We run the robotics teaching lab, and I'd like a small two-wheeled self-balancing robot that students can program and tune themselves. We need about 60 a year, in class sets, and the first ones should be in students' hands this term. Parts should come to about €60 a robot, cells included. Students should be able to see the boards and motors while it runs. They'll load code from a laptop by USB and read data back without a cable.

It has to stand in our storage boxes, which are 150 mm wide, 85 mm deep and 200 mm high inside, and weigh under 400 g. On the floor it should do 0.2 m/s while still balancing, catch itself from a 10° lean, and have 10 mm of free height underneath when upright, because there are cables about. Three hours on a charge covers a lab session. Charging has to work with a simple plug-in charger, without taking the cells out.

Students are hard on things. It will topple onto the floor many times a day while they tune it, and that mustn't break it. Someone will put a cell in backwards, and someone will hold a wheel still with the motor on; neither should do damage. I also want one obvious switch that stops the wheels, even with the USB cable plugged in.

**Design reasoning**

**What the lab's use asks of the robot**

1. **Catching a lean.** To hold a 10° lean, the wheels must push with about 0.34 kg × 9.81 × tan 10° = 0.59 N. At a tyre radius of 33 mm that is 0.010 N m a wheel.
2. **Toppling.** I take 22 N on the plate's top edge as the floor's blow. This is an estimate, to be confirmed by letting the first robot fall.
3. **Hands.** A thumb that snaps in a cell presses with about 30 N.
4. **Sixty a year, this term.** A mould at €3,000 would add €50 to each of the first 60 robots, nearly the whole parts budget. So the lab's own plastic pieces are printed, and the rest is stock but for one circuit board.

**One upright plate**

5. **Plate or decks.** Stacked decks on spacers are the usual alternative. They need several plates and sets of spacers, and show the boards edge-on. One plate, 76 mm wide and reaching from 19 to 175.5 mm above the floor, carries the motors with the switch between them, then the controller and the driver above, with windows to each.
6. **Motors upright.** A gear motor reaches 52 mm from its shaft to its far end. Laid fore and aft, it would take the cells' room in an 85 mm box. Upright, it takes 22.4 mm of depth.
7. **Cells low, one in front and one behind.** Raising 90 g of cells by 120 mm would add 0.09 × 9.81 × 0.12 = 0.11 J to a fall, more than the 0.09 J that the body has with its centre of mass some 33 mm over the axle. Both holders behind would move that centre back by 104 g × 34 mm / 284 g = 12 mm, and the robot would have to lean by about 20° to balance.

**Drive and power**

8. **TT gear motors, 48:1, on 66 mm wheels.** Even short stepper motors of 150 g each would use 300 g of the 400 g. A TT unit weighs 29 g and costs little. It gives 0.03 N m rated at 6 V, three times what the lean needs, and 0.08 N m stalled. Its plain bearings carry the wheel, and the hub presses onto the shaft's flats with 0.1 mm of grip, so there is no play there. The price is that there are no encoders.
9. **Two 18650 cells in series.** The L298N driver drops about 2 V, so even a full single cell would leave the motors only about 2 V. Two give them about 6 V when full and 4.5 V when spent.
10. **Current.** Both motors stalled draw 2.4 A, and the electronics about 0.3 A. The switch and loom plugs are rated at 3 A, the protection module at 4 A.
11. **Abuse.** Ribs in the bought holder stand 0.6 mm beyond the plus contact, so a reversed cell's flat end cannot touch it. Each cell has a resettable fuse on its minus contact.

**A plate to take the falls**

12. **PETG, printed face down.** The layers run along the plate, so a fall bends it along them and not across. PLA is more brittle under repeated blows. Every pocket opens upward on the printer.
13. **Motor pockets and ties.** The motor case's screw holes run along the axle, so screws would need a bracket beside each motor. Instead each case lies in a pocket with 0.2 mm of play a side, and a cable tie draws it in.
14. **The weakest section** is the pair of legs beside the opening between the motors. At the ties, 126 mm below the blow, their section modulus is about 100 mm³ together: 22 × 126 / 100 = 28 MPa. I reckon with 35 MPa for the print along its layers.
15. **Past the controller.** Its window and the USB notch cut most of the width. A post 11 mm wide and 16.8 mm deep, with two rails, leads the load round them. The depth is that of the controller, its pins and the sockets behind: 4.2 + 1.6 + 2.5 + 8.5 mm.
16. **Less material.** Behind the driver and between the motors the plate is hollowed from 8 to 5 mm.

**Tray, sensor and wiring**

17. **Tray.** A 3 mm PETG floor carries both holders. On the front cell the thumb's 30 N acts 14.6 mm from the two foot screws, whose holes leave 42.2 mm of width: 30 × 14.6 / 63.3 mm³ = 6.9 MPa. A pedestal on the tray is screwed to the plate and puts the sensor 4.6 mm above the axle, where the body's swing disturbs it least.
18. **Protection module underneath.** It lies in a pocket of the tray under a 1.6 mm cover, whose screw heads stay 12.6 mm above the floor. The cell leads beside the tray are of solid wire, which keeps its bends, and stay about 11 mm up. Hanging in loose loops they would come down to just under 7 mm, 3 mm too low for the lab's cables.
19. **Carrier board or loose wires.** Loose jumper wires on 38 pins invite wrong connections. A small board of our own plugs onto the controller and takes four looms with 2, 3, 4 and 9 ways, so none fits another's socket. It also holds the charge socket and, not drawn here, a current shunt and a diode that keeps USB power out of the driver.
20. **Controller.** An ESP32 module has USB and Wi-Fi on one stock board.

**Making**

- Plate: filament printing in PETG, face down; the motor and controller pockets have 0.4 mm lead-ins.
- Tray: filament printing in PETG, on its underside, with lips and posts upright.
- Module cover: filament printing in PETG, flat and solid.
- Carrier board: two-layer FR4, 1.6 mm, with soldered sockets.
- Bought: gear motors, wheels, driver, controller, sensor, cells, holders, fuses, protection module, thermistor, switch, sockets, plugs, pins, ties, screws and nuts.

**Assembly and service**

1. Solder the sockets to the carrier board, the pins to the sensor and a fuse into each holder.
2. Screw the holders to the tray and glue in the thermistor. Wire the protection module while it hangs below, lay it in, bend the cell leads up under the holders, and fit the cover and sensor.
3. Snap the switch into the plate. Lay in the controller and slide its USB socket into its window. Screw on the driver.
4. Solder the leads to the motors, lay the motors in and tie them.
5. Plug the carrier board onto the controller and screw it down.
6. Screw the tray on with two screws from below and one through the plate, behind the front cell.
7. Clamp the wires in the driver's terminals, lay the motor leads in their grips and push on the plugs. No wire crosses a moving joint.
8. Press on the wheels, screw them fast, and put in the cells.

To change a motor, take out the cells, pull the tray's plugs, remove the wheel and the tray's three screws, cut the tie and unsolder two leads.

**Check against the lab's brief**

- Box 150 × 85 × 200 mm: met, 130 × 72.4 × 175.5 mm; switched off, it leans against the box's wall.
- Under 400 g: to be tested; the estimate is 340 g.
- 0.2 m/s while balancing: to be tested. 200 rpm on 66 mm is 0.69 m/s at 6 V and about 0.52 m/s on a spent pack; keeping half for balance leaves 0.26 m/s.
- 10° lean: to be tested. The torque is there, even at about 0.022 N m on a spent pack. The tray's edge touches the floor only at about 30°.
- 10 mm free height: met as drawn. The cell leads are lowest, at about 11 mm; the solid parts leave 12.6 mm under the cover's screw heads. The leads are bent by hand with about 1 mm to spare, so each robot must be checked over a 10 mm gauge.
- Three hours: to be tested. A mean of 0.6 A uses 1.8 Ah of 2.2 Ah cells, but the 5 V supply begins to sag at 7 V, before they are empty, and the diode between charger and pack keeps them a little short of full. If the time falls short, cells of higher capacity must go in.
- Toppling: to be tested; 28 against 35 MPa is a thin margin even for one blow, and many falls a day wear it down, so the legs' ribs must be made deeper before release. The blows on the tray's edge and, in a backward fall, on the driver's heat sink are not worked out, and must be by then. A fall from a desk is not covered.
- Reversed cell: met by the holder's ribs.
- Held wheel: missed. One stalled motor draws 1.2 A, which the 2.6 A fuses allow, so the control program must read the shunt and switch off, and students rewrite that program. Before release each motor needs a resettable fuse of its own, and a test must show that it trips before a stall harms the motor, even at the 1.2 × 4.5 / 6 = 0.9 A of a spent pack, and not while the robot balances. The fuse's rating has still to be worked out from the current that balancing draws, which isn't measured. Its own resistance counts too: 1 Ω added to the motor's 6 / 1.2 = 5 Ω would leave only 4.5 / 6 = 0.75 A to trip it on a spent pack. The model doesn't have these motor fuses yet.
- Stop switch: met in part; it opens the driver's only supply, with USB plugged in or not. It isn't obvious yet: the rocker is black on a black plate, and should be bought in red.
- Charging in place, USB and wireless data: met by the charge socket, the plate's notch and the controller.
- Visible parts: met, though the driver shows its solder side in front and its heat sink behind, and the small protection module is covered.
- 60 a year, first ones this term: to be tested. No piece needs a mould; the carrier board is the only one made outside stock and printing. Its delivery time and the hours of printing must be set against the term's dates.
- €60 of parts: not costed. The TT motors, stock modules and printed pieces serve it, but the whole parts list, cells included, must be priced before release.

Two trade-offs remain. The driver wastes about 2 V, and without encoders the robot estimates its speed and may drift.

design.py (build123d, millimetres) builds the pieces and their assembly, and ends with product, the parts list, where each made piece names the folder of its shop programs. Its other words: bodies: what moves as one, the first standing still; joins: how the copies of a body hold; joints: a tree, each at 0 in the pose drawn; holds_by: the pair that keeps a setting, or hand, or load; rolls: how it runs on the floor; cables: drawn only; order: each copy with the way it comes from, and how far; show: about six seconds of the product at work; along: threaded on before the wire is fixed; in_place: wound, tied or threaded where it sits; yearly: how many are made in a year; spec: the ratings, loads, sizes and flows of such a product; drives: what moves each axis; balances: it walks, flies, swims or balances. Part 1 of 2:

FILE: design.py
"""Two-wheeled self-balancing teaching robot: a printed plate that carries two TT gear motors, two cells, three stock modules and a carrier board."""

import math

from build123d import *


LOW = (Align.CENTER, Align.CENTER, Align.MIN)
HIGH = (Align.CENTER, Align.CENTER, Align.MAX)
SIDES = (-1, 1)
PLAY, LEAD_IN = 0.2, 0.4  # a side, round what goes into a printed pocket
SMALL_PILOT, SMALL_CLEAR, SMALL_DEEP = 1.75, 2.4, 5.5  # for tapping screws ST2.2
LARGE_PILOT, LARGE_CLEAR, LARGE_DEEP = 2.3, 3.4, 8.5  # for tapping screws ST2.9

# TT wheel
WHEEL_D, WHEEL_W, TRACK = 66, 25, 105
AXLE_Z = WHEEL_D / 2
BARREL_R, SEAT_R, FLANGE_R, FLANGE_T = 22.4, 24, 25.4, 1
SPOKE_PAIRS, SPOKE_W, SPOKE_GAP, SPOKE_T, SPOKE_SPREAD, SPOKE_SUNK = 5, 2.4, 4.4, 5, 4, 5
HUB_D, HUB_ROOT_D, HUB_DISC_D, HUB_WEB, HUB_WELL_D = 9, 11, 16, 3, 5
FLATS_GRIP = 0.1  # the hub's flats are so much closer than the shaft's: it presses on and drives without backlash
TREAD_COUNT, TREAD_DEPTH, TREAD_DRAFT = 25, 0.8, 15
CROWN_R, SHOULDER_R, SHOULDER_PROUD = 25, 3.2, 0.4
RIB_W, BLOCK_L, BLOCK_SKEW, BLOCK_LAG, BLOCK_FOOT_R = 1.4, 5.8, 3.2, 1, 26.5
CHEVRON_FROM, CHEVRON_TO, SHOULDER_FROM, GROOVE_DEEP, GROOVE_OPEN = 1.5, 6.4, 6.8, 3.5, 1.9
TYRE_WALL, BEAD_W, BEAD_GRIP = 1.8, 2.2, 0.6
BEAD_Z = WHEEL_W / 2 - FLANGE_T - (FLANGE_R - SEAT_R + BEAD_GRIP)

# TT gear motor; lengths along it count from the output shaft
MOTOR_X = 26.8
CASE_W, CASE_T, CASE_BELOW, CASE_ABOVE, CASE_CORNER = 18.8, 22.4, 11.2, 25.8, 5
NECK_W, NECK_TOP = 17.2, 37
CAN_D, CAN_W, CAN_TOP = 20.4, 15.4, 45
CAP_TOP, CAP_BOSS_D, CAP_BOSS_H, TONGUE_W, TONGUE_L, CRIMP_W, CRIMP_H = 50, 10, 2, 4, 2.4, 1.8, 1.1
LUG_Y, LUG_Z, LUG_OUT = 2.5, 48, 2.2
CASE_HOLES, CASE_HOLE_D, NOSE_W, NOSE_L, PIP_UP, PIP_D = [(-8.75, 20.6), (8.75, 20.6), (0, -13.8)], 3, 2.6, 5, 11, 4
SHAFT_D, SHAFT_FLATS, SHAFT_OUT, JOURNAL_D, JOURNAL_L, SOCKET_DEEP = 5.4, 3.7, 18.5, 7, 20.4, 8  # a shaft on the wheel's side only
TIE_Z, TIE_W, TIE_T = 47.4, 3.6, 1.1
TIE_HEAD_Y, TIE_HEAD_W, TIE_HEAD_H = 3, 6, 4.4

# Chassis plate; heights count from the floor, depths from its face
FACE_Y = -13
PLATE_W, PLATE_FOOT, PLATE_TOP, SHOULDER, CORNER_R, EDGE_BREAK = 76, 19, 175.5, 15, 3, 0.6
PLATE_T, WEB_T, EDGE_RIB = 8, 5, 2
MOTOR_LIP = -FACE_Y - CASE_T / 2
POCKET_WALL, POCKET_TOP = 1.6, 86.5
SLOT_W, SLOT_FOOT, SLOT_TOP = 11.5, 26, 80.5
OPENING_W, OPENING_FOOT, OPENING_TOP = 25, 43, 71.5
DRIVER_Z, DRIVER_WINDOW, DRIVER_WINDOW_R, DRIVER_DEPTH = 153.5, 36, 2, 6.6
CONTROLLER_X, CONTROLLER_Z, CONTROLLER_DEPTH = -0.5, 108.5, 4.2
SIGHT_H, SIGHT_FROM, SIGHT_TO, BUTTON_SLOT_FROM, BUTTON_SLOT_TO, BAR_T = 24, -20, 25, -26.4, -23, 1.4
NOTCH_H, NOTCH_TO = 15, -29.1  # the notch clears the grip of a micro-USB B plug
USB_WAY_W, USB_WAY_H = 8.2, 3.2  # the window for its nose
SWITCH_Z, SWITCH_PANEL = 79, 1.6
FOOT_SCREW_X, FOOT_BOSS_W, FOOT_BOSS_H = 13, 8, 10  # the sensor passes between the bosses with 1 a side
BRACE_Z, BRACE_D, BRACE_L, BRACE_HEAD_D, BRACE_SUNK = 33.5, 3, 12, 6, 1.4  # the countersunk screw behind the front cell
MOTOR_WIRE, GRIP_X, GRIP_Z, GRIP_W, GRIP_L, GRIP_DEEP = 1.6, 33.2, 93.5, 6, 6, 4.4  # strain relief of the motor leads
BOSS_D, FRAME_H, JOINT_WAY = 6, 34, 2

# Cells and their tray
CELL_D, CELL_L = 18.4, 65
HOLDER_L, HOLDER_W, HOLDER_FLOOR, HOLDER_WALL, HOLDER_END = 76, 21, 1.6, 0.9, 1.5
HOLDER_SIDE_H, HOLDER_LIP_H, HOLDER_END_H, HOLDER_BARB = 11, 16.5, 20, 0.4
HOLDER_LIP_FROM, HOLDER_LIP_TO = 9.5, 32
HOLDER_HOLES, HOLDER_SCREW_SUNK = 36, 0.3  # on its centre line
POLE_RIB_Y, POLE_RIB_W, POLE_RIB_PROUD = 5.5, 2, 0.6  # ribs that keep a reversed cell off the plus contact
NYLON_HEAD_D, NYLON_HEAD_RIM, NYLON_L, NUT_FLATS = 3.8, 0.3, 4, 4  # DIN 963 M2 and its nut
HOLDER_Y = -FACE_Y + HOLDER_W / 2 + PLAY / 2
CELL_UP = HOLDER_FLOOR + CELL_D / 2
RIVET_D, RIVET_HEAD_D, RIVET_PROUD, TAG_L, TAG_T, TAG_FOOT = 2.5, 4.4, 1.5, 7, 0.4, 4.5
CONTACT_X = HOLDER_L / 2 - HOLDER_END
SPRING_WIRE, SPRING_FOOT_R, SPRING_TIP_R, SPRING_COILS, SPRING_FREE = 0.7, 5, 2.5, 4, 12
SPRING_L = 2 * CONTACT_X - RIVET_PROUD - CELL_L
TRAY_W, TRAY_T, TRAY_LIP_T, TRAY_LIP_H, TRAY_LIP_CORNER = 49, 3, 2, 10, 5
TRAY_Z = PLATE_FOOT - TRAY_T
TRAY_HALF = HOLDER_Y + HOLDER_W / 2 + PLAY / 2 + TRAY_LIP_T
TRAY_WALL_H, KEY_H, NUT_SUNK, PEDESTAL_W = 13, 7, 2, 10
FUSE_L, FUSE_W, FUSE_T, FUSE_TAB_W, FUSE_TAB_T, FUSE_TAB_L = 11, 5, 1, 4, 0.2, 3.8  # Bourns MF-LR260
FUSE_X = -CONTACT_X + TAG_T + PLAY + FUSE_W / 2
CELL_WIRE, PLUS_HOLE, MINUS_HOLE, LEAD_HOLE = 1.2, (CONTACT_X - 0.9, 0), (FUSE_X, -7.4), 1.7  # the leads' ways through the holder's floor
GUARD_L, GUARD_W, GUARD_T, GUARD_Y, GUARD_DEEP = 30, 7.6, 1, 6.5, 2.6  # protection module
GUARD_PAD_X, GUARD_ROWS, GUARD_OUTPUTS, GUARD_PROBES = 13, 5.6, (10.2, 13.2), (6.3, 7.8)  # the cells' four pads; P+ and P-; the thermistor's holes
HUMP_L, HUMP_H, RISER_L, RISER_W, RISER_STEP = 45, 5.4, 9.8, 2.2, 0.6
COVER_L, COVER_W, COVER_T, COVER_SCREW_X, COVER_POSTS, COVER_POST_T = 43, 11, 1.6, 18.5, (-8, 4), 2
BEAD_D, BEAD_L, BEAD_UP, PROBE_WIRE, LUG_WALL = 2.5, 5, 31.4, 0.6, 1.4  # thermistor
BEAD_X = sum(GUARD_PROBES) / 2

# Boards; places count from each board's middle (the carrier's from the controller's middle), seen from its parts' side
BOARD_T, PITCH, PIN, PIN_HOLE, PIN_TAIL = 1.6, 2.54, 0.64, 1, 1.3
SPACER_H, PIN_H, PLUG_H, CONTACT_GRIP = 2.5, 6, 14, 0.04
JOINT_D, JOINT_H, COPPER, MODULE_HOLE = 1.7, 0.8, 0.04, 3

# L298N module
DRIVER_SIZE, DRIVER_HOLES = 44, 38
BRIDGE_Y, BRIDGE_ROWS, BRIDGE_BACK = 3.1, 5.08, 9.6  # Multiwatt 15: front row, and from it to the back row and the tab's back
BRIDGE_W, BRIDGE_T, BRIDGE_TAB_T, BRIDGE_LIFT, BRIDGE_BODY_H, BRIDGE_H, BRIDGE_SCREW_UP = 20, 4.5, 1.6, 4.3, 10.7, 17.5, 19
SINK_W, SINK_L, SINK_WEB, SINK_FIN, SINK_FIN_H, SINK_WING_H, SINK_FINS = 24, 25, 3.5, 1.6, 5.5, 5, (3, 7.1, 11.2)
SINK_PIN_X, SINK_PIN_D, SINK_PIN_IN = 9.2, 1.2, 5
SINK_Y = BRIDGE_Y + BRIDGE_BACK
SINK_PIN_Y = SINK_Y + SINK_WEB / 2
TERMINAL_PITCH, TERMINAL_W, TERMINAL_H, TERMINAL_ENTRY, TERMINAL_HOLE = 5, 7.6, 10, 3.4, 1.3
MOTOR_TERMINAL_AT, POWER_TERMINAL_AT, INPUT_HEADER_AT, JUMPER_AT = (17.3, -6.9), (-7.6, -17.4), (8.7, -19), (-9.6, -11)
DIODE_ROWS, CAPACITORS_AT, DRIVER_REGULATOR_AT = (1.4, 5.1, 8.8, 12.5), [(-8.9, -4.4), (8.6, -7.9)], (0, -5)
TRACK_H, TRACK_FLANK = 0.07, 0.3  # copper and the mask that flows over its edges
TRACKS = [(2.4, [(-7.6, 8.2), (-13.5, 8.2), (-15.2, 6.5), (-15.2, -4.4), (-17.3, -4.4)]),  # on the solder side: width and corners
          (2.2, [(-6.4, 5.4), (-11.4, 5.4), (-12.2, 4.6), (-12.2, -15)]),
          (2.4, [(-5.1, 8.2), (-5.1, 10), (-6.5, 11.4), (-19, 11.4)]),
          (1.4, [(0, 8.2), (0, 14), (19, 14)]),
          (1.6, [(7.6, 8.2), (7.6, 12.2), (15.2, 12.2), (15.2, -4.4), (17.3, -4.4)]),
          (2.2, [(12.4, 9.8), (12.4, -9.4), (17.3, -9.4)]), (1.6, [(5.5, 5.7), (12.4, 5.7)]),
          (2.6, [(9, 3.1), (9, -7)]), (3.2, [(2.2, -1), (2.2, -10.2)]), (5, [(-5.8, -1), (-5.8, -12.5), (-7.6, -15)]),
          (0.7, [(6.3, 3.1), (6.3, -9.5), (13, -16.2)]), (0.7, [(4.9, 1), (4.9, -10.5), (10.8, -16.4)]),
          (0.7, [(-0.3, 1), (-0.3, -12.8), (4.8, -12.8), (8.6, -16.6)]), (0.7, [(-1.7, 1), (-1.7, -13), (-0.4, -14.3), (4, -14.3), (6.4, -16.7)])]

# ESP32 board
CONTROLLER_L, CONTROLLER_W, HEADER_X, HEADER_Y, HEADER_WAYS = 53, 26, 2.1, 11.43, 19
MODULE_L, MODULE_W, MODULE_T, SHIELD_L, SHIELD_W, SHIELD_H, SHIELD_FROM = 25.5, 18, 0.8, 17.6, 15.8, 2.3, 1.05  # ESP32-WROOM-32
MODULE_X = CONTROLLER_L / 2 - MODULE_L
USB_MOUTH, USB_L, USB_W, USB_H = -27.3, 5, 7.5, 2.45  # micro-USB B
USB_TUCK = -USB_MOUTH - CONTROLLER_L / 2
BUTTON_X, BUTTON_Y = -24.2, 7
REGULATOR_AT, USB_BRIDGE_AT, LARGE_TANTALUM_AT, SMALL_TANTALUM_AT = (-16.2, 6.4), (-14.8, -1.2), (-9.2, 3.6), (-5.6, 2.6)
REGULATOR_L, REGULATOR_W, REGULATOR_TAB = 3.5, 6.5, 2.4  # SOT-223
TRANSISTORS_AT = [(-6.1, -2.7), (-6.1, -6.8)]
CHIP_ROWS = [((-7.4, 7.6), 2, 4, 1), ((-13.5, -7), 1.8, 6, 1), ((-9.2, -2.8), 1.7, 2, 1), ((-2.2, -0.6), 1.9, 2, 5)]  # middle, pitch, columns, rows
CHIP_ROW_PITCH = 2.8

# GY-521 sensor module
SENSOR_W, SENSOR_L, SENSOR_Y, SENSOR_Z, SENSOR_HEADER_X = 16, 20.5, 2.7, 37.6, 6.6
SENSOR_HOLES = [(-5.5, -7.5), (-5.5, 7.5)]
SENSOR_WAYS, SENSOR_KEY = 8, 5  # pin 5, XDA, is left out, and the plug's way there is blanked

# Carrier board, which plugs onto the controller's back
CARRIER_FROM, CARRIER_TO, CARRIER_W, EAR_W, EAR_H = -33.5, 24, 29, 7, 41
CARRIER_HOLES = [(CARRIER_TO - EAR_W / 2, s * FRAME_H / 2) for s in SIDES] + [(-30.2, s * 11) for s in SIDES]
POST_GRIP_X = CONTROLLER_X - CARRIER_FROM + PLAY + MOTOR_WIRE / 2  # the right motor's leads go in past the board's edge
STRIP_H = 8.5
CARRIER_DEPTH = CONTROLLER_DEPTH + BOARD_T + SPACER_H + STRIP_H
XH_PITCH, XH_ENDS, XH_W, XH_H, XH_WALL, XH_FLOOR, XH_PIN_IN, XH_MATED, XH_KEY = 2.5, 2.4, 5.75, 7, 0.8, 2, 2.35, 9.8, 1.2  # JST XH
LOOMS = {"Pack": (2, (-13, -6)), "Switch": (3, (-2.5, -6)), "Bus": (4, (11, -6)), "Driver": (9, (0, 7))}  # ways and place; no two sockets are alike
JACK_L, JACK_W, JACK_H, JACK_MOUTH, JACK_AXIS, JACK_HOLE = 14.4, 9, 11, 13.7, 6.5, 1.6  # CUI PJ-102AH, for a plug of 5.5 x 2.1
JACK_LEGS = [(0, 0), (0, -6), (4.7, -3)]
JACK_AT, JACK_TURN = (CARRIER_FROM + JACK_MOUTH, 0), -90

# KCD11 rocker switch
BEZEL_W, BEZEL_H, BEZEL_T = 15, 10.5, 1.5
SWITCH_W, SWITCH_H, SWITCH_DEEP, SWITCH_LUG_X, SWITCH_LUG_L = 13.3, 8.3, 9.5, 3.5, 5.5
ROCKER_W, ROCKER_H, ROCKER_TILT = 10, 6.8, 11


def row(count, pitch):
    """Even places about zero."""
    return [(k - (count - 1) / 2) * pitch for k in range(count)]


def depth(below):
    """The plane so far behind the chassis plate's face."""
    return Plane.XY.offset(-below)


def from_behind(below, places):
    """Places on that plane for holes that run toward the face."""
    return [Pos(x, y, -below) * Rot(180, 0, 0) for x, y in places]


def two_flats(diameter, across, turn=0):
    """A circle with two flats, as on the TT shaft and the size 130 motor."""
    with BuildSketch() as outline:
        Circle(diameter / 2)
        Rectangle(diameter, across, rotation=turn, mode=Mode.INTERSECT)
    return outline.sketch


def plate_outline():
    with BuildSketch() as outline:
        half = PLATE_W / 2
        Polygon((-half, PLATE_FOOT), (half, PLATE_FOOT), (half, PLATE_TOP - SHOULDER), (half - SHOULDER, PLATE_TOP),
                (SHOULDER - half, PLATE_TOP), (-half, PLATE_TOP - SHOULDER), align=None)
        fillet(outline.vertices().filter_by_position(Axis.Y, PLATE_TOP - SHOULDER, PLATE_TOP), CORNER_R)
    return outline.sketch


def make_chassis():
    """X to the right, Y the height over the floor, the face on Z = 0."""
    outline, neck = plate_outline(), two_flats(CASE_T + 2 * PLAY, NECK_W + 2 * PLAY, 90)
    pocket_w = CASE_W + 2 * PLAY
    between = 2 * (MOTOR_X - pocket_w / 2 - POCKET_WALL)
    bay_from, bay_l, bay_h = CONTROLLER_X - CONTROLLER_L / 2 - PLAY, CONTROLLER_L + USB_TUCK + 2 * PLAY, CONTROLLER_W + 2 * PLAY
    frame_from = CONTROLLER_X - CARRIER_TO + EAR_W / 2 - BOSS_D / 2
    carrier_screws = [(CONTROLLER_X - x, CONTROLLER_Z + y) for x, y in CARRIER_HOLES]
    driver_screws = [(x, DRIVER_Z + y) for x in row(2, DRIVER_HOLES) for y in row(2, DRIVER_HOLES)]
    upward, corner = (Align.CENTER, Align.MIN), (Align.MIN, Align.CENTER)
    with BuildPart() as chassis:
        extrude(outline, -PLATE_T)

        # The back is hollowed to a web behind the driver and between the motors
        with BuildSketch(depth(WEB_T)):
            offset(outline, -EDGE_RIB)
            Rectangle(PLATE_W, CONTROLLER_Z + FRAME_H / 2, align=upward, mode=Mode.SUBTRACT)
            Rectangle(between, POCKET_TOP + POCKET_WALL, align=upward)
            with Locations([(s * FOOT_SCREW_X, PLATE_FOOT) for s in SIDES]):
                Rectangle(FOOT_BOSS_W, FOOT_BOSS_H, align=upward, mode=Mode.SUBTRACT)
        extrude(amount=-PLATE_T, mode=Mode.SUBTRACT)

        # Pads for the driver board
        with BuildSketch(depth(WEB_T)):
            with Locations(driver_screws):
                Circle(BOSS_D / 2 - PLAY)
        extrude(amount=WEB_T - DRIVER_DEPTH)
        with BuildSketch(depth(DRIVER_DEPTH)):
            with Locations((0, DRIVER_Z)):
                Rectangle(DRIVER_SIZE + 2 * PLAY, DRIVER_SIZE + 2 * PLAY)
        extrude(amount=-PLATE_T, mode=Mode.SUBTRACT)

        # A deep post and two rails lead a fall's load round the controller's window and carry the carrier board; slots grip the motors' leads
        with BuildSketch(depth(PLATE_T)):
            with Locations((frame_from, CONTROLLER_Z)):
                Rectangle(PLATE_W / 2 - frame_from, FRAME_H, align=corner)
            with Locations(carrier_screws):
                Circle(BOSS_D / 2)
            with Locations((-GRIP_X, GRIP_Z)):
                RectangleRounded(GRIP_W, GRIP_L, 1)
        extrude(amount=PLATE_T - CARRIER_DEPTH)
        with BuildSketch(depth(CONTROLLER_DEPTH)):
            with Locations((bay_from, CONTROLLER_Z)):
                Rectangle(bay_l, bay_h, align=corner)
        extrude(amount=-CARRIER_DEPTH, mode=Mode.SUBTRACT)
        with BuildSketch(depth(CARRIER_DEPTH)):
            with Locations((-GRIP_X, GRIP_Z)):
                Rectangle(MOTOR_WIRE, GRIP_L)
            with Locations((POST_GRIP_X, CONTROLLER_Z)):
                Rectangle(MOTOR_WIRE, FRAME_H)
        extrude(amount=GRIP_DEEP, mode=Mode.SUBTRACT)
        chamfer(chassis.faces().group_by(Axis.Z)[0].edges(), LEAD_IN)

        # Windows, slots and the notch for the USB plug
        with BuildSketch():
            with Locations((0, DRIVER_Z)):
                RectangleRounded(DRIVER_WINDOW, DRIVER_WINDOW, DRIVER_WINDOW_R)
            with Locations((SIGHT_FROM, CONTROLLER_Z)):
                RectangleRounded(SIGHT_TO - SIGHT_FROM, SIGHT_H, 1, align=corner)
            with Locations((BUTTON_SLOT_FROM, CONTROLLER_Z)):
                RectangleRounded(BUTTON_SLOT_TO - BUTTON_SLOT_FROM, SIGHT_H, 1, align=corner)
            with Locations((NOTCH_TO, CONTROLLER_Z)):
                RectangleRounded(NOTCH_H, NOTCH_H, 1, align=(Align.MAX, Align.CENTER))
            with Locations((0, OPENING_FOOT)):
                RectangleRounded(OPENING_W, OPENING_TOP - OPENING_FOOT, CORNER_R, align=upward)
            with Locations([(s * MOTOR_X, SLOT_FOOT) for s in SIDES]):
                RectangleRounded(SLOT_W, SLOT_TOP - SLOT_FOOT, CORNER_R, align=upward)
            with Locations((0, SWITCH_Z)):  # KCD11 panel opening
                Rectangle(SWITCH_W + PLAY, SWITCH_H + PLAY)
        extrude(amount=-PLATE_T, mode=Mode.SUBTRACT)
        face = chassis.faces().sort_by(Axis.Z)[-1]
        chamfer(face.outer_wire().edges(), EDGE_BREAK)
        chamfer([e for w in chassis.faces().sort_by(Axis.Z)[-1].inner_wires() for e in w.edges()], LEAD_IN - 0.1)

        # Pockets for the TT gear motors: the case's shoulders bear on the neck's cradle
        with BuildSketch(depth(MOTOR_LIP)):
            with Locations([(s * MOTOR_X, AXLE_Z - CASE_BELOW - PLAY) for s in SIDES]):
                Rectangle(pocket_w, CASE_BELOW + CASE_ABOVE + PLAY, align=upward)
            with Locations([(s * MOTOR_X, AXLE_Z + NECK_TOP) for s in SIDES]):
                Rectangle(pocket_w, POCKET_TOP - AXLE_Z - NECK_TOP, align=upward)
        extrude(amount=-PLATE_T, mode=Mode.SUBTRACT)
        with BuildSketch(Plane.XZ.offset(-AXLE_Z - CASE_ABOVE)):
            with Locations([(s * MOTOR_X, FACE_Y) for s in SIDES]):
                add(neck)
        extrude(amount=CASE_ABOVE - NECK_TOP, mode=Mode.SUBTRACT)
        with BuildSketch(depth(PLATE_T)):
            with Locations([(s * MOTOR_X, AXLE_Z - CASE_BELOW - PLAY - LEAD_IN) for s in SIDES]):
                Rectangle(pocket_w + 2 * LEAD_IN, CASE_BELOW + CASE_ABOVE + PLAY + 2 * LEAD_IN, align=upward)
        extrude(amount=2 * LEAD_IN, taper=45, mode=Mode.SUBTRACT)

        # Room for the controller's parts and solder joints and for the switch's barbs; the notch's wall runs on behind the USB window
        with BuildSketch(depth(BAR_T)):
            with Locations((BUTTON_SLOT_TO - 1, CONTROLLER_Z)):
                Rectangle(SIGHT_FROM - BUTTON_SLOT_TO + 2, SIGHT_H, align=corner)
            with Locations((NOTCH_TO, CONTROLLER_Z)):
                Rectangle(BUTTON_SLOT_TO - NOTCH_TO, USB_WAY_W, align=corner)
            with Locations((SIGHT_TO - 1, CONTROLLER_Z)):
                Rectangle(bay_from + bay_l - SIGHT_TO + 1, SIGHT_H, align=corner)
        extrude(amount=-USB_WAY_H, mode=Mode.SUBTRACT)
        with BuildSketch(depth(CONTROLLER_DEPTH - PIN_TAIL - PLAY)):
            with Locations([(CONTROLLER_X + HEADER_X + USB_TUCK / 2, CONTROLLER_Z + s * HEADER_Y) for s in SIDES]):
                Rectangle(HEADER_WAYS * PITCH + USB_TUCK, JOINT_WAY)
        extrude(amount=-USB_WAY_H, mode=Mode.SUBTRACT)
        with BuildSketch(depth(SWITCH_PANEL)):
            with Locations((0, SWITCH_Z)):
                RectangleRounded(BEZEL_W + 2, BEZEL_H, 1)
        extrude(amount=-PLATE_T, mode=Mode.SUBTRACT)

        # Screw holes
        with Locations((0, BRACE_Z)):
            Hole(BRACE_HEAD_D / 2 + PLAY, BRACE_SUNK - PLAY)
        with Locations((0, BRACE_Z, PLAY - BRACE_SUNK)):
            CounterSinkHole(LARGE_CLEAR / 2, BRACE_HEAD_D / 2 + PLAY, WEB_T, 90)
        with Locations(from_behind(DRIVER_DEPTH, driver_screws) + from_behind(CARRIER_DEPTH, carrier_screws)):
            CounterSinkHole(SMALL_PILOT / 2, SMALL_CLEAR / 2, SMALL_DEEP, 90)
        with Locations(Plane.XZ.offset(-PLATE_FOOT)):
            with Locations([(s * FOOT_SCREW_X, -PLATE_T / 2) for s in SIDES]):
                CounterSinkHole(LARGE_PILOT / 2, LARGE_CLEAR / 2, LARGE_DEEP, 90)
    return chassis.part


def make_tray():
    """Carries a cell holder on each side of the plate, the sensor between the motors and the protection module in its underside."""
    posts = [(x, SENSOR_Y + y) for x, y in SENSOR_HOLES]
    holder_screws = [(x, s * HOLDER_Y) for s in SIDES for x in row(2, HOLDER_HOLES)]
    web_y, wall_from, post_h = FACE_Y + WEB_T, CASE_T / 2 + PLAY, SENSOR_Z - TRAY_Z
    backward = (Align.CENTER, Align.MIN, Align.MIN)
    with BuildPart() as tray:
        Box(TRAY_W, 2 * TRAY_HALF, TRAY_T, align=LOW)
        with BuildSketch(Plane.XZ.offset(TRAY_HALF), Plane.XZ.offset(TRAY_LIP_T - TRAY_HALF)) as lip:
            Rectangle(TRAY_W, TRAY_LIP_H, align=(Align.CENTER, Align.MIN))
            chamfer(lip.vertices().group_by(Axis.Y)[-1], TRAY_LIP_CORNER)
            fillet(lip.vertices().filter_by_position(Axis.Y, TRAY_T, TRAY_LIP_H), CORNER_R)
        extrude(amount=-TRAY_LIP_T)
        ends = tray.faces().filter_by(Axis.Y).sort_by(Axis.Y)
        chamfer(ends[0].edges() + ends[-1].edges(), EDGE_BREAK)

        # A wall behind the motors and a key between the plate's bosses
        with Locations((0, wall_from, 0)):
            Box(TRAY_W, -FACE_Y - wall_from, TRAY_WALL_H, align=backward)
        with Locations((0, web_y, 0)):
            Box(2 * FOOT_SCREW_X - FOOT_BOSS_W - 2 * PLAY, PLATE_T - WEB_T, KEY_H, align=backward)
        chamfer(tray.faces().filter_by(Plane.XY).filter_by_position(Axis.Z, KEY_H, KEY_H).edges(), EDGE_BREAK)
        chamfer(tray.edges().group_by(Axis.Z)[-1].sort_by(Axis.Y)[0], EDGE_BREAK)

        # The sensor's pedestal is screwed to the plate, and braces the wall and the rear cell
        with Locations((0, web_y, 0)):
            Box(PEDESTAL_W, -FACE_Y - web_y, post_h, align=backward)
        chamfer(tray.edges().group_by(Axis.Z)[-1].sort_by(Axis.Y)[0], EDGE_BREAK)
        with Locations(posts):
            Cylinder(BOSS_D / 2 - PLAY, post_h, align=LOW)
        with Locations([(x, y, post_h) for x, y in posts]):
            CounterSinkHole(SMALL_PILOT / 2, SMALL_CLEAR / 2, SMALL_DEEP, 90)
        with Locations(Plane.XZ.offset(-web_y)):
            with Locations((0, BRACE_Z - TRAY_Z)):
                CounterSinkHole(LARGE_PILOT / 2, LARGE_CLEAR / 2, BRACE_L + BRACE_SUNK - WEB_T + 1, 90)

        # A hump over the protection module's pocket, grooves that grip the cell leads, and a lug for the thermistor
        with Locations((0, 2 * GUARD_Y - wall_from - 1, 0)):
            Box(HUMP_L, 2 * (wall_from - GUARD_Y) + 1, HUMP_H, align=backward)
        with Locations((PEDESTAL_W / 2, -FACE_Y, 0)):
            Box(BEAD_X + BEAD_D / 2 + LUG_WALL - PEDESTAL_W / 2, BEAD_L / 2, BEAD_UP + BEAD_D / 2 + LUG_WALL - TRAY_Z, align=(Align.MIN, Align.MAX, Align.MIN))
        with Locations(Plane.XZ.offset(FACE_Y + BEAD_L / 2)):
            with Locations((BEAD_X, BEAD_UP - TRAY_Z)):
                CounterSinkHole(BEAD_D / 2 + PLAY / 2, BEAD_D / 2 + LEAD_IN, BEAD_L / 2, 90)
        with Locations((0, GUARD_Y, 0)):
            Box(GUARD_L + 2 * PLAY, GUARD_W + 2 * PLAY, GUARD_DEEP, align=LOW, mode=Mode.SUBTRACT)
        with BuildSketch():
            with Locations((0, GUARD_Y)):
                Rectangle(GUARD_L + 2 * (PLAY + LEAD_IN), GUARD_W + 2 * (PLAY + LEAD_IN))
        extrude(amount=2 * LEAD_IN, taper=45, mode=Mode.SUBTRACT)
        with Locations([(0, GUARD_Y + y, 0) for y in row(2, GUARD_ROWS)]):
            Box(TRAY_W, CELL_WIRE, GUARD_DEEP - GUARD_T, align=LOW, mode=Mode.SUBTRACT)
        with Locations((GUARD_L / 2 + PLAY, GUARD_Y, 0)):  # the slot for its rising leads; a step lets the roof beside it print as two bridges
            Box(RISER_L, RISER_W, HUMP_H, align=(Align.MAX, Align.CENTER, Align.MIN), mode=Mode.SUBTRACT)
            Box(RISER_L, GUARD_W + 2 * PLAY, GUARD_DEEP + RISER_STEP, align=(Align.MAX, Align.CENTER, Align.MIN), mode=Mode.SUBTRACT)
        with Locations([Pos(s * COVER_SCREW_X, GUARD_Y) * Rot(180, 0, 0) for s in SIDES]):
            CounterSinkHole(SMALL_PILOT / 2, SMALL_CLEAR / 2, HUMP_H, 90)

        # Screw holes
        with BuildSketch():
            with Locations([(s * FOOT_SCREW_X, FACE_Y + PLATE_T / 2) for s in SIDES]):
                Circle(LARGE_CLEAR / 2)
            with Locations(holder_screws):
                Circle(SMALL_CLEAR / 2)
        extrude(amount=TRAY_T, mode=Mode.SUBTRACT)
        with BuildSketch():  # seats for ISO 4032 M2 nuts, size for size so that their small corners can't turn
            with Locations(holder_screws):
                RegularPolygon(NUT_FLATS / 2, 6, major_radius=False)
        extrude(amount=NUT_SUNK, mode=Mode.SUBTRACT)
        with BuildSketch():
            with Locations(holder_screws):
                RegularPolygon(NUT_FLATS / 2 + LEAD_IN - 0.1, 6, major_radius=False)
        extrude(amount=LEAD_IN, taper=45, mode=Mode.SUBTRACT)
    return tray.part


def make_module_cover():
    """Shuts the protection module's pocket and the leads' grooves; its two posts hold the module up."""
    with BuildPart() as cover:
        with BuildSketch():
            RectangleRounded(COVER_L, COVER_W, CORNER_R)
        extrude(amount=-COVER_T)
        chamfer(cover.faces().sort_by(Axis.Z)[0].edges(), LEAD_IN)
        with Locations([(x, 0, 0) for x in COVER_POSTS]):
            Box(COVER_POST_T, GUARD_W, GUARD_DEEP - GUARD_T, align=LOW)
        chamfer(cover.edges().group_by(Axis.Z)[-1].filter_by(Axis.X), LEAD_IN)
        with Locations([(s * COVER_SCREW_X, 0, 0) for s in SIDES]):
            Hole(SMALL_CLEAR / 2)
    return cover.part


def make_rim():
    """Z along the axle, outward; the origin in the wheel's middle."""
    half = WHEEL_W / 2
    cone = half - FLANGE_T - (FLANGE_R - SEAT_R)
    shaft_end, spokes = MOTOR_X + SHAFT_OUT - TRACK / 2, half - SPOKE_SUNK
    socket = two_flats(SHAFT_D, SHAFT_FLATS - FLATS_GRIP)  # TT shaft, 5.4 with flats of 3.7
    with BuildPart() as rim:
        with BuildSketch(Plane.XZ):
            Polygon((BARREL_R, 0), (SEAT_R, 0), (SEAT_R, cone), (FLANGE_R, half - FLANGE_T), (FLANGE_R, half - LEAD_IN),
                    (FLANGE_R - LEAD_IN, half), (BARREL_R + LEAD_IN, half), (BARREL_R, half - LEAD_IN), align=None)
            mirror(about=Plane.XZ)
        revolve(axis=Axis.Z)
        with BuildSketch(Plane.XY.offset(spokes)):
            Circle(HUB_DISC_D / 2)
            with PolarLocations(0, SPOKE_PAIRS):
                with Locations([Location((0, s * SPOKE_GAP / 2), s * SPOKE_SPREAD) for s in SIDES]):
                    Rectangle(SEAT_R, SPOKE_W, align=(Align.MIN, Align.CENTER))
            Circle((BARREL_R + SEAT_R) / 2, mode=Mode.INTERSECT)
        extrude(amount=-SPOKE_T)
        with Locations((0, 0, spokes)):
            Cone(HUB_D / 2, HUB_ROOT_D / 2, spokes - shaft_end + SOCKET_DEEP, align=HIGH)
        with BuildSketch(Plane.XY.offset(shaft_end)):
            add(socket)
        extrude(amount=-SOCKET_DEEP, mode=Mode.SUBTRACT)
        chamfer(rim.faces().sort_by(Axis.Z)[0].edges(), LEAD_IN)
        with Locations((0, 0, spokes)):
            CounterBoreHole(SMALL_CLEAR / 2, HUB_WELL_D / 2, spokes - shaft_end - HUB_WEB)
    return rim.part


def crowned(inside):
    """The tyre's half section, so far inside the top of its tread: a crown, round shoulders and flat side walls."""
    top, half = WHEEL_D / 2 - inside, WHEEL_W / 2 - max(inside - TREAD_DEPTH + SHOULDER_PROUD, 0)
    with BuildSketch() as section:
        with Locations((top, 0)):
            Circle(CROWN_R - inside, align=(Align.MAX, Align.CENTER))
            Rectangle(top - BARREL_R, 2 * half, align=(Align.MAX, Align.CENTER), mode=Mode.INTERSECT)
        fillet(section.vertices().filter_by_position(Axis.X, SEAT_R, top - 0.5), max(SHOULDER_R - inside, 1))
    return section.sketch


def tread_blocks():
    """At each pitch two slanted blocks that form a chevron, and a square one on each shoulder."""
    outside = crowned(0)
    with BuildPart() as skin:
        with BuildSketch(Plane.XZ):
            add(outside)
            for s in SIDES:  # the shoulder blocks' inner flanks lean with the crown
                with Locations((WHEEL_D / 2, s * SHOULDER_FROM)):
                    Polygon(*[(-GROOVE_DEEP, 0), (0, 0), (0, s * GROOVE_OPEN)][::s], align=None, mode=Mode.SUBTRACT)
        revolve(axis=Axis.Z)
    with BuildPart() as blocks:
        with BuildSketch(*[Plane.YZ.rotated((0, 0, k * 360 / TREAD_COUNT)).offset(BLOCK_FOOT_R) for k in range(TREAD_COUNT)]):
            Polygon((BLOCK_SKEW - BLOCK_L / 2, CHEVRON_FROM), (BLOCK_SKEW + BLOCK_L / 2, CHEVRON_FROM),
                    (BLOCK_L / 2, CHEVRON_TO), (-BLOCK_L / 2, CHEVRON_TO), align=None)
            with Locations((-BLOCK_LAG, SHOULDER_FROM + 0.2)):
                Rectangle(BLOCK_L, WHEEL_W / 2, align=(Align.CENTER, Align.MIN))
            mirror(about=Plane.XZ)
        extrude(amount=WHEEL_D / 2 - BLOCK_FOOT_R + 1)
        add(skin.part, mode=Mode.INTERSECT)
    return blocks.part


def tyre_hollow():
    """The section of the room in the tyre, which is open between the beads."""
    inside = crowned(TREAD_DEPTH + TYRE_WALL)
    with BuildSketch() as hollow:
        add(inside)
        with Locations((0, BEAD_Z - BEAD_W)):
            Polygon((0, 0), (SEAT_R + 1, 0), (SEAT_R + 6, 5), (0, 5), align=None, mode=Mode.SUBTRACT)
        with Locations((0, BEAD_W - BEAD_Z)):
            Polygon((0, 0), (0, -5), (SEAT_R + 6, -5), (SEAT_R + 1, 0), align=None, mode=Mode.SUBTRACT)
    return hollow.sketch


def make_tyre():
    """A hollow rubber shell whose beads grip the rim between its cones."""
    carcass, hollow, blocks = crowned(TREAD_DEPTH), tyre_hollow(), tread_blocks()
    seat, rise = SEAT_R - BEAD_GRIP, WHEEL_W / 2 - BEAD_Z
    with BuildPart() as tyre:
        with BuildSketch(Plane.XZ):
            add(carcass)
            with Locations((WHEEL_D / 2 - 2 * TREAD_DEPTH, 0)):  # centre rib
                Trapezoid(RIB_W + 0.8, 2 * TREAD_DEPTH, 90 - TREAD_DRAFT, rotation=-90, align=(Align.CENTER, Align.MIN))
            Polygon((0, -BEAD_Z - rise), (seat + rise, -BEAD_Z - rise), (seat, -BEAD_Z), (seat, BEAD_Z), (seat + rise, BEAD_Z + rise),
                    (0, BEAD_Z + rise), align=None, mode=Mode.SUBTRACT)
        revolve(axis=Axis.Z)
        add(blocks)
        with BuildSketch(Plane.XZ):
            add(hollow)
        revolve(axis=Axis.Z, mode=Mode.SUBTRACT)
    return tyre.part


def make_gear_case():
    """TT gear motor: X along the output shaft, outward, Z toward the motor."""
    neck, can = two_flats(CASE_T, NECK_W, 90), two_flats(CAN_D, CAN_W, 90)
    with BuildPart() as case:
        with Locations((0, 0, -CASE_BELOW)):
            Box(CASE_W, CASE_T, CASE_BELOW + CASE_ABOVE, align=LOW)
        fillet(case.edges().filter_by(Axis.X).group_by(Axis.Z)[0], CASE_CORNER)
        with BuildSketch(Plane.XY.offset(CASE_ABOVE)):
            add(neck)
            add(can, mode=Mode.SUBTRACT)
        extrude(amount=NECK_TOP - CASE_ABOVE)
        with Locations((0, 0, -CASE_BELOW)):
            Box(NOSE_W, NOSE_L, NOSE_L, align=HIGH)
        with Locations(Plane.YZ.offset(-CASE_W / 2)):
            with Locations((0, PIP_UP)):
                Cylinder(PIP_D / 2, PIP_D / 2, align=HIGH)
        with BuildSketch(Plane.YZ):
            Circle(JOURNAL_D / 2 + 0.04)
            with Locations(CASE_HOLES):
                Circle(CASE_HOLE_D / 2)
        extrude(amount=CASE_W, both=True, mode=Mode.SUBTRACT)
        with BuildSketch(Plane.XY.offset(-CASE_BELOW)):  # the seam of its two halves
            with Locations([(0, s * CASE_T / 2) for s in SIDES]):
                Polygon((-0.8, 0), (0, -0.12), (0.8, 0), (0, 0.12))
        extrude(amount=CASE_BELOW + NECK_TOP, mode=Mode.SUBTRACT)
    return case.part


def cap_tongues():
    """The brush cap's two tongues, each with a notch for the can's crimp."""
    with BuildPart() as tongues:
        with Locations([(0, s * CAN_D / 2, CAN_TOP - TONGUE_L) for s in SIDES]):
            Box(TONGUE_W, 3, TONGUE_L, align=LOW)
            Box(CRIMP_W, 3, CRIMP_H, align=LOW, mode=Mode.SUBTRACT)
    return tongues.part


def make_motor_can():
    outline, tongues = two_flats(CAN_D, CAN_W, 90), cap_tongues()
    with BuildPart() as can:
        with BuildSketch(Plane.XY.offset(CASE_ABOVE)):
            add(outline)
        extrude(amount=CAN_TOP - CASE_ABOVE)
        add(tongues, mode=Mode.SUBTRACT)
    return can.part


def make_brush_cap():
    outline, tongues = two_flats(CAN_D, CAN_W, 90), cap_tongues()
    with BuildPart() as cap:
        add(tongues)
        Cylinder(CAN_D / 2, CAN_TOP, align=LOW, mode=Mode.INTERSECT)
        with BuildSketch(Plane.XY.offset(CAN_TOP)):
            add(outline)
        extrude(amount=CAP_TOP - CAN_TOP)
        with Locations((0, 0, CAP_TOP)):
            Cylinder(CAP_BOSS_D / 2, CAP_BOSS_H, align=LOW)
        with Locations([(CAN_W / 2, s * LUG_Y, LUG_Z) for s in SIDES]):  # solder lugs
            Box(LUG_OUT, 2, 0.4, align=(Align.MIN, Align.CENTER, Align.MAX))
    return cap.part


def make_output_shaft():
    end = two_flats(SHAFT_D, SHAFT_FLATS, 90)
    with BuildPart() as shaft:
        with BuildSketch(Plane.YZ):
            add(end)
        extrude(amount=SHAFT_OUT)
        chamfer(shaft.faces().sort_by(Axis.X)[-1].edges(), 0.3)
        Cylinder(JOURNAL_D / 2, JOURNAL_L, rotation=(0, 90, 0))
        with Locations(Plane.YZ.offset(SHAFT_OUT)):
            Hole(SMALL_PILOT / 2, SOCKET_DEEP)
    return shaft.part


def make_cable_tie():
    """Drawn tight round the plate's leg and the gear case; the origin on the motor's centre line."""
    inner, outer = OPENING_W / 2 - MOTOR_X, PLATE_W / 2 - MOTOR_X
    with BuildSketch() as bundle:
        Polygon((inner, FACE_Y), (outer, FACE_Y), (outer, FACE_Y + PLATE_T), (CASE_W / 2, CASE_T / 2),
                (-CASE_W / 2, CASE_T / 2), (inner, FACE_Y + WEB_T), align=None)
    with BuildPart() as tie:
        with BuildSketch():
            offset(bundle.sketch, TIE_T)
            add(bundle.sketch, mode=Mode.SUBTRACT)
        extrude(amount=TIE_W / 2, both=True)
        with Locations((outer - 0.8, TIE_HEAD_Y, 0)):  # the head lies in the rim's hollow, out of the rear cell's way; the tail is cut flush
            Box(TIE_HEAD_H, TIE_HEAD_W, TIE_HEAD_W, align=(Align.MIN, Align.CENTER, Align.CENTER))
    return tie.part


def holder_sides():
    """The holder's floor and side walls, with two lips on each side that reach over the cell."""
    inside, outside, barb = HOLDER_W / 2 - HOLDER_WALL, HOLDER_W / 2, CELL_D / 2 - HOLDER_BARB
    with BuildPart() as trough:
        with BuildSketch(Plane.YZ) as section:
            Polygon((0, 0), (outside, 0), (outside, HOLDER_LIP_H), (barb + 0.3, HOLDER_LIP_H), (barb, HOLDER_LIP_H - 1), (barb, HOLDER_LIP_H - 2.3),
                    (inside, HOLDER_SIDE_H + 1.5), (inside, HOLDER_FLOOR), (0, HOLDER_FLOOR), align=None)
            fillet(section.vertices().group_by(Axis.X)[-1].sort_by(Axis.Y)[-1], 1.4)
            mirror(about=Plane.YZ)
        extrude(amount=CONTACT_X, both=True)
        with BuildSketch(Plane.XZ) as side:
            Rectangle(HOLDER_L, HOLDER_SIDE_H, align=(Align.CENTER, Align.MIN))
            with Locations([(s * (HOLDER_LIP_FROM + HOLDER_LIP_TO) / 2, 0) for s in SIDES]):
                Rectangle(HOLDER_LIP_TO - HOLDER_LIP_FROM, HOLDER_LIP_H + 0.2, align=(Align.CENTER, Align.MIN))
            fillet(side.vertices().filter_by_position(Axis.X, -HOLDER_LIP_TO - 1, HOLDER_LIP_TO + 1), 1.4)
        extrude(amount=HOLDER_W, both=True, mode=Mode.INTERSECT)
    return trough.part


def make_cell_holder():
    """For one 18650 cell with a button top; X along it, plus toward +X."""
    sides = holder_sides()
    with BuildPart() as holder:
        add(sides)
        with BuildSketch(Plane.YZ.offset(CONTACT_X), Plane.YZ.offset(-HOLDER_L / 2)) as end:
            Rectangle(HOLDER_W, HOLDER_END_H, align=(Align.CENTER, Align.MIN))
            fillet(end.vertices().group_by(Axis.Y)[-1], HOLDER_END_H - HOLDER_SIDE_H - 2)
            with Locations((0, CELL_UP)):
                Circle(RIVET_D / 2, mode=Mode.SUBTRACT)
        extrude(amount=HOLDER_END)
        with Locations([(x, 0, HOLDER_FLOOR) for x in row(2, HOLDER_HOLES)]):
            CounterSinkHole(1.1, NYLON_HEAD_D / 2 + NYLON_HEAD_RIM + HOLDER_SCREW_SUNK, counter_sink_angle=90)
        with Locations([(CONTACT_X, s * POLE_RIB_Y, 0) for s in SIDES]):  # only the button reaches between these ribs
            Box(RIVET_PROUD + POLE_RIB_PROUD, POLE_RIB_W, HOLDER_SIDE_H, align=(Align.MAX, Align.CENTER, Align.MIN))
        with Locations([(x, y, HOLDER_FLOOR) for x, y in (PLUS_HOLE, MINUS_HOLE)]):
            Hole(LEAD_HOLE / 2, HOLDER_FLOOR)
    return holder.part


def holder_rivet(radius, height):
    """A plate riveted through the holder's end wall, with a solder tag; Z toward the cell."""
    with BuildPart() as rivet:
        Cylinder(radius, height, align=LOW)
        Box(TAG_L, 2, TAG_T, align=(Align.MIN, Align.CENTER, Align.MIN))
        Cylinder(RIVET_D / 2, HOLDER_END, align=HIGH)
        with Locations((0, 0, -HOLDER_END)):
            Cylinder(RIVET_HEAD_D / 2, TAG_T, align=HIGH)
    return rivet.part


def make_plus_contact():
    return holder_rivet(3.5, RIVET_PROUD)


def make_spring_contact():
    """A conical spring on its rivet, squeezed by the cell from SPRING_FREE to SPRING_L."""
    rivet, rise = holder_rivet(SPRING_FOOT_R + SPRING_WIRE, SPRING_WIRE + 0.2), SPRING_L - SPRING_WIRE - 0.1
    with BuildPart() as contact:
        with BuildLine():
            coil = Helix(rise / SPRING_COILS, rise, SPRING_FOOT_R, (0, 0, SPRING_WIRE / 2 + 0.1),
                         cone_angle=-math.degrees(math.atan((SPRING_FOOT_R - SPRING_TIP_R) / rise)))
        with BuildSketch(Plane(coil @ 0, z_dir=coil % 0)):
            Circle(SPRING_WIRE / 2)
        sweep(is_frenet=True)
        add(rivet)
        with Locations((TAG_L, 0, 0)):  # the tag's end is bent over the fuse
            Box(TAG_T, 2, TAG_FOOT, align=(Align.MAX, Align.CENTER, Align.MIN))
    return contact.part


def make_cell():
    with BuildPart() as cell:
        Cylinder(CELL_D / 2, CELL_L - 1.2, align=LOW)
        chamfer(cell.edges().filter_by(GeomType.CIRCLE), 0.4)
        Cylinder(3.3, CELL_L, align=LOW)
    return cell.part


def make_protection_module():
    """Its parts' side on Z = 0."""
    with BuildPart() as module:
        Box(GUARD_L, GUARD_W, GUARD_T, align=HIGH)
        with Locations([(x, 0) for x in GUARD_OUTPUTS + GUARD_PROBES]):
            Hole(PIN_HOLE / 2)
        with Locations([(x, 0) for x in (-4.2, 0)]):  # its switches
            Box(3.2, 4.4, 1.1, align=LOW)
        with GridLocations(2 * GUARD_PAD_X, GUARD_ROWS, 2, 2):
            Box(3, 1.6, COPPER, align=LOW)
    return module.part


def make_thermistor():
    """An epoxy bead; its tip on Z = 0."""
    with BuildPart() as bead:
        Cylinder(BEAD_D / 2, BEAD_L, align=HIGH)
        fillet(bead.edges().filter_by(GeomType.CIRCLE), 0.5)
    return bead.part


def make_fuse():
    """A strap that lies across the holder's floor under the spring: one tab is folded back under the contact's tag, the other takes the lead."""
    fold = CELL_UP - TAG_L - HOLDER_FLOOR
    with BuildPart() as fuse:
        with BuildSketch(Plane.YZ):
            with Locations((FUSE_L / 2, fold / 2)):
                Circle(fold / 2)
                Rectangle(FUSE_L / 2 + 1, fold, align=(Align.MAX, Align.CENTER))
                Circle(fold / 2 - FUSE_TAB_T, mode=Mode.SUBTRACT)
                Rectangle(FUSE_L, fold - 2 * FUSE_TAB_T, align=(Align.MAX, Align.CENTER), mode=Mode.SUBTRACT)
            with Locations((-FUSE_L / 2, 0)):
                Rectangle(FUSE_TAB_L, FUSE_TAB_T, align=(Align.MAX, Align.MIN))
        extrude(amount=FUSE_TAB_W / 2, both=True)
        Box(FUSE_W, FUSE_L, FUSE_T, align=LOW)
    return fuse.part


def make_switch_body():
    """The panel's face on Z = 0, the body below."""
    with BuildPart() as body:
        Box(BEZEL_W, BEZEL_H, BEZEL_T, align=LOW)
        chamfer(body.edges().group_by(Axis.Z)[-1], 0.8)
        Box(SWITCH_W, SWITCH_H, SWITCH_DEEP, align=HIGH)
        with BuildSketch(Plane.XZ):  # barbs
            Polygon((SWITCH_W / 2, -SWITCH_PANEL), (SWITCH_W / 2, -SWITCH_PANEL - 4), (SWITCH_W / 2 + 0.5, -SWITCH_PANEL), align=None)
            mirror(about=Plane.YZ)
        extrude(amount=2, both=True)
        with Locations([(s * SWITCH_LUG_X, 0, -SWITCH_DEEP) for s in SIDES]):
            Box(0.5, 3.6, SWITCH_LUG_L, align=HIGH)
        with Locations((0, 0, BEZEL_T)):
            Box(ROCKER_W + 0.6, ROCKER_H + 0.2, 5.5, align=HIGH, mode=Mode.SUBTRACT)
        with Locations(Plane.XZ):
            Cylinder(0.85, SWITCH_H - 0.4, mode=Mode.SUBTRACT)
    return body.part


def make_switch_rocker():
    """The origin on its pivot."""
    with BuildPart() as rocker:
        with BuildSketch(Plane.XZ):
            Circle(ROCKER_W / 2)
            with Locations((0, 0.6)):
                Rectangle(ROCKER_W, 4.6, mode=Mode.INTERSECT)
            with Locations((0, 14.2)):
                Circle(12, mode=Mode.SUBTRACT)
        extrude(amount=ROCKER_H / 2, both=True)
        with Locations(Plane.XZ):
            Cylinder(0.8, SWITCH_H - 0.6)
    return rocker.part


def bridge_pins():
    """The L298N's legs 1 to 15, from its front row."""
    return [(x, BRIDGE_ROWS * (k % 2)) for k, x in enumerate(row(15, PITCH / 2))]


def driver_joints():
    """Where the bridge, the terminals and the heat sink are soldered."""
    (motor_x, motor_y), (power_x, power_y) = MOTOR_TERMINAL_AT, POWER_TERMINAL_AT
    return ([(x, BRIDGE_Y + y) for x, y in bridge_pins()] + [(s * motor_x, motor_y + y) for s in SIDES for y in row(2, TERMINAL_PITCH)]
            + [(power_x + x, power_y) for x in row(3, TERMINAL_PITCH)] + [(s * SINK_PIN_X, SINK_PIN_Y) for s in SIDES])


def input_pins():
    """ENA, IN1 to IN4 and ENB, and a 5 V pin behind each end, whose link is taken off."""
    return [(x, 0) for x in row(6, PITCH)] + [(x, PITCH) for x in row(2, 5 * PITCH)]


def driver_pins():
    return [(INPUT_HEADER_AT[0] + x, INPUT_HEADER_AT[1] + y) for x, y in input_pins()] + [(JUMPER_AT[0] + x, JUMPER_AT[1]) for x in row(2, PITCH)]


def make_driver_board():
    """The module's board; the tracks stand out under the mask of its solder side."""
    with BuildPart() as board:
        Box(DRIVER_SIZE, DRIVER_SIZE, BOARD_T, align=LOW)
        for width, corners in TRACKS:
            for a, b in zip(corners, corners[1:]):
                with BuildSketch():
                    SlotCenterPoint((Vector(a) + Vector(b)) / 2, b, width + TRACK_FLANK)
                extrude(amount=-TRACK_H, taper=math.degrees(math.atan2(TRACK_FLANK, TRACK_H)))
        with Locations(driver_joints() + driver_pins()):  # the mask's openings
            Cylinder(JOINT_D / 2 + TRACK_FLANK, 2 * TRACK_H, align=HIGH, mode=Mode.SUBTRACT)
        with GridLocations(DRIVER_HOLES, DRIVER_HOLES, 2, 2):
            Hole(MODULE_HOLE / 2)
        with Locations(driver_pins()):
            Hole(PIN_HOLE / 2)
        with Locations(driver_joints()):
            Hole(TERMINAL_HOLE / 2)
    return board.part


def make_solder_joint():
    with BuildPart() as joint:
        Cone(JOINT_D / 2 + PLAY, PIN_HOLE / 2, JOINT_H, align=LOW)
        Cylinder(PIN / 2, PIN_TAIL, align=LOW)
    return joint.part

def chip(length, width, height, edge=0.15):
    """The body of a surface-mounted part, without its leads."""
    with BuildPart() as body:
        Box(length, width, height, align=LOW)
        chamfer(body.edges().group_by(Axis.Z)[-1], edge)
    return body.part


def make_driver_regulator():
    return chip(6.5, 6.1, 2.3)  # 78M05


def make_driver_diode():
    return chip(4.4, 2.6, 2.1)


def make_driver_capacitor():
    with BuildPart() as capacitor:
        Cylinder(6.3 / 2, 7.7, align=LOW)
        fillet(capacitor.edges().group_by(Axis.Z)[-1], 0.4)
        Box(6.6, 6.6, 1.5, align=LOW)
    return capacitor.part


def make_bridge():
    """L298N in Multiwatt 15; the origin in the middle of its front row, on the board."""
    front, tail = BRIDGE_BACK - BRIDGE_T, -BOARD_T
    with BuildPart() as bridge:
        with Locations((0, BRIDGE_BACK, BRIDGE_LIFT)):
            Box(BRIDGE_W, BRIDGE_T, BRIDGE_BODY_H, align=(Align.CENTER, Align.MAX, Align.MIN))
            Box(BRIDGE_W, BRIDGE_TAB_T, BRIDGE_H, align=(Align.CENTER, Align.MAX, Align.MIN))
        chamfer(bridge.edges().filter_by(Axis.Y).group_by(Axis.Z)[-1], 2.5)
        with Locations(Plane.XZ):
            with Locations((0, BRIDGE_SCREW_UP)):
                Hole(3.75 / 2, BRIDGE_BACK)
        with Locations([(x, y, tail) for x, y in bridge_pins()]):
            Box(0.7, 0.5, BRIDGE_LIFT - tail - 1, align=LOW)
        for x, y in bridge_pins():
            with Locations((x, y - 0.25, BRIDGE_LIFT - 1.5)):
                Box(0.7, front + 2.5 - y + 0.25, 0.5, align=(Align.CENTER, Align.MIN, Align.MIN))
        with Locations([(x, front + 2.25, BRIDGE_LIFT - 1) for x, _ in bridge_pins()]):
            Box(0.7, 0.5, 1, align=LOW)
    return bridge.part


def sink_section():
    """The module's heat sink: a web with fins behind and a wing on each side of the bridge."""
    with BuildSketch() as section:
        Rectangle(SINK_W, SINK_WEB, align=(Align.CENTER, Align.MIN))
        with Locations([(s * x, SINK_WEB) for s in SIDES for x in SINK_FINS]):
            Rectangle(SINK_FIN, SINK_FIN_H, align=(Align.CENTER, Align.MIN))
        with Locations([(s * SINK_FINS[-1], 0) for s in SIDES]):
            Rectangle(SINK_FIN, SINK_WING_H, align=(Align.CENTER, Align.MAX))
        fillet(section.vertices(), 0.4)
    return section.sketch


def make_heat_sink():
    section = sink_section()
    with BuildPart() as sink:
        extrude(section, SINK_L, dir=(0, 0, 1))
        with Locations(Plane.XZ):
            with Locations((0, BRIDGE_SCREW_UP)):
                Hole(3 / 2, SINK_WEB)  # M3
        with Locations([(s * SINK_PIN_X, SINK_WEB / 2) for s in SIDES]):
            Hole(SINK_PIN_D / 2, SINK_PIN_IN)
    return sink.part


def make_sink_pin():
    with BuildPart() as pin:
        Cylinder(SINK_PIN_D / 2, BOARD_T + SINK_PIN_IN, align=LOW)
    return pin.part


def terminal(ways):
    """Screw terminal block; the wires enter from -Y."""
    places = row(ways, TERMINAL_PITCH)
    with BuildPart() as block:
        Box(ways * TERMINAL_PITCH, TERMINAL_W, TERMINAL_H, align=LOW)
        chamfer(block.edges().filter_by(Axis.X).group_by(Axis.Z)[-1], 1.4)
        with Locations([(x, 0, 0) for x in places]):
            Cylinder(0.5, BOARD_T, align=HIGH)
        with Locations([(x, -TERMINAL_W / 2, TERMINAL_ENTRY) for x in places]):
            Box(3.4, TERMINAL_W / 2, 3.4, align=(Align.CENTER, Align.MIN, Align.CENTER), mode=Mode.SUBTRACT)
        with Locations([(x, 0, TERMINAL_H) for x in places]):
            Hole(1.8, 1.2)
            Box(0.6, 3.2, 2, align=HIGH, mode=Mode.SUBTRACT)
    return block.part


def make_motor_terminal():
    return terminal(2)


def make_power_terminal():
    return terminal(3)


def in_line(ways):
    """Pins at 2.54 along X."""
    return [(x, 0) for x in row(ways, PITCH)]


def header(pins):
    """The spacer of a pin strip, standing on Z = 0."""
    with BuildPart() as strip:
        with Locations(pins):
            Box(PITCH, PITCH, SPACER_H, align=LOW)
            Box(PIN, PIN, SPACER_H, align=LOW, mode=Mode.SUBTRACT)
    return strip.part


def strip_pin(soldered):
    """The origin on the board; a pin that is sold soldered has its joint."""
    with BuildPart() as pin:
        with Locations((0, 0, SPACER_H + PIN_H)):
            Box(PIN, PIN, PIN_H + SPACER_H + BOARD_T + PIN_TAIL, align=HIGH)
        chamfer(pin.faces().filter_by(Axis.Z).edges(), 0.15)
        if soldered:
            with Locations((0, 0, -BOARD_T)):
                Cone(PIN_HOLE / 2, JOINT_D / 2, JOINT_H, align=HIGH)
    return pin.part


def make_header_pin():
    return strip_pin(False)


def make_driver_pin():
    return strip_pin(True)


def make_controller_pin():
    return strip_pin(True)


def make_input_header():
    return header(input_pins())


def make_jumper_header():
    return header(in_line(2))


def make_sensor_header():
    return header(in_line(SENSOR_WAYS))


def make_controller_header():
    return header(in_line(HEADER_WAYS))


def plug(ways, rows, open_ways):
    """Crimp housing at 2.54, its mouth on Z = 0. Its other ways are blanked: turned round or a pin off, it stands on a pin."""
    with BuildPart() as housing:
        with Locations((0, (rows - 1) * PITCH / 2)):
            Box(ways * PITCH - 0.1, rows * PITCH, PLUG_H, align=LOW)
        with Locations(open_ways):
            Box(PIN - CONTACT_GRIP, PIN, PIN_H + 1, align=LOW, mode=Mode.SUBTRACT)
        with Locations([(x, y, PLUG_H) for x, y in open_ways]):
            Box(1.6, 1.6, 2, align=HIGH, mode=Mode.SUBTRACT)
        with Locations([(x, -PITCH / 2, 6) for x in row(ways, PITCH)]):  # latch windows
            Box(1.4, 0.7, 3.5, align=LOW, mode=Mode.SUBTRACT)
    return housing.part


def make_sensor_plug():
    return plug(SENSOR_KEY, 1, in_line(SENSOR_KEY)[:-1])


def make_signal_plug():
    return plug(6, 2, input_pins())


def make_jumper():
    """The link that feeds the 5 V regulator."""
    with BuildPart() as jumper:
        Box(2 * PITCH, SPACER_H, PIN_H, align=LOW)
        with Locations(in_line(2)):
            Box(PIN - CONTACT_GRIP, PIN, PIN_H, align=LOW, mode=Mode.SUBTRACT)
    return jumper.part


def make_controller_board():
    with BuildPart() as board:
        Box(CONTROLLER_L, CONTROLLER_W, BOARD_T, align=LOW)
        with Locations([(HEADER_X + x, s * HEADER_Y) for s in SIDES for x in row(HEADER_WAYS, PITCH)]):
            Hole(PIN_HOLE / 2)
    return board.part


def make_radio_module():
    """The ESP32-WROOM-32's own board, with its castellated pads; the antenna toward +X."""
    with BuildPart() as module:
        Box(MODULE_L, MODULE_W, MODULE_T, align=(Align.MIN, Align.CENTER, Align.MIN))
        with Locations([(1.5 + k * PITCH / 2, s * MODULE_W / 2) for s in SIDES for k in range(14)] + [(0, y) for y in row(10, PITCH / 2)]):
            Hole(0.28)
    return module.part


def make_radio_shield():
    with BuildPart() as shield:
        with Locations((SHIELD_FROM, 0, MODULE_T)):
            Box(SHIELD_L, SHIELD_W, SHIELD_H, align=(Align.MIN, Align.CENTER, Align.MIN))
        fillet(shield.edges().filter_by(Axis.Z) + shield.edges().group_by(Axis.Z)[-1], 0.4)
        with Locations((SHIELD_FROM + 2.4, SHIELD_W / 2 - 2, MODULE_T + SHIELD_H)):  # vent
            Hole(0.5, 1)
    return shield.part
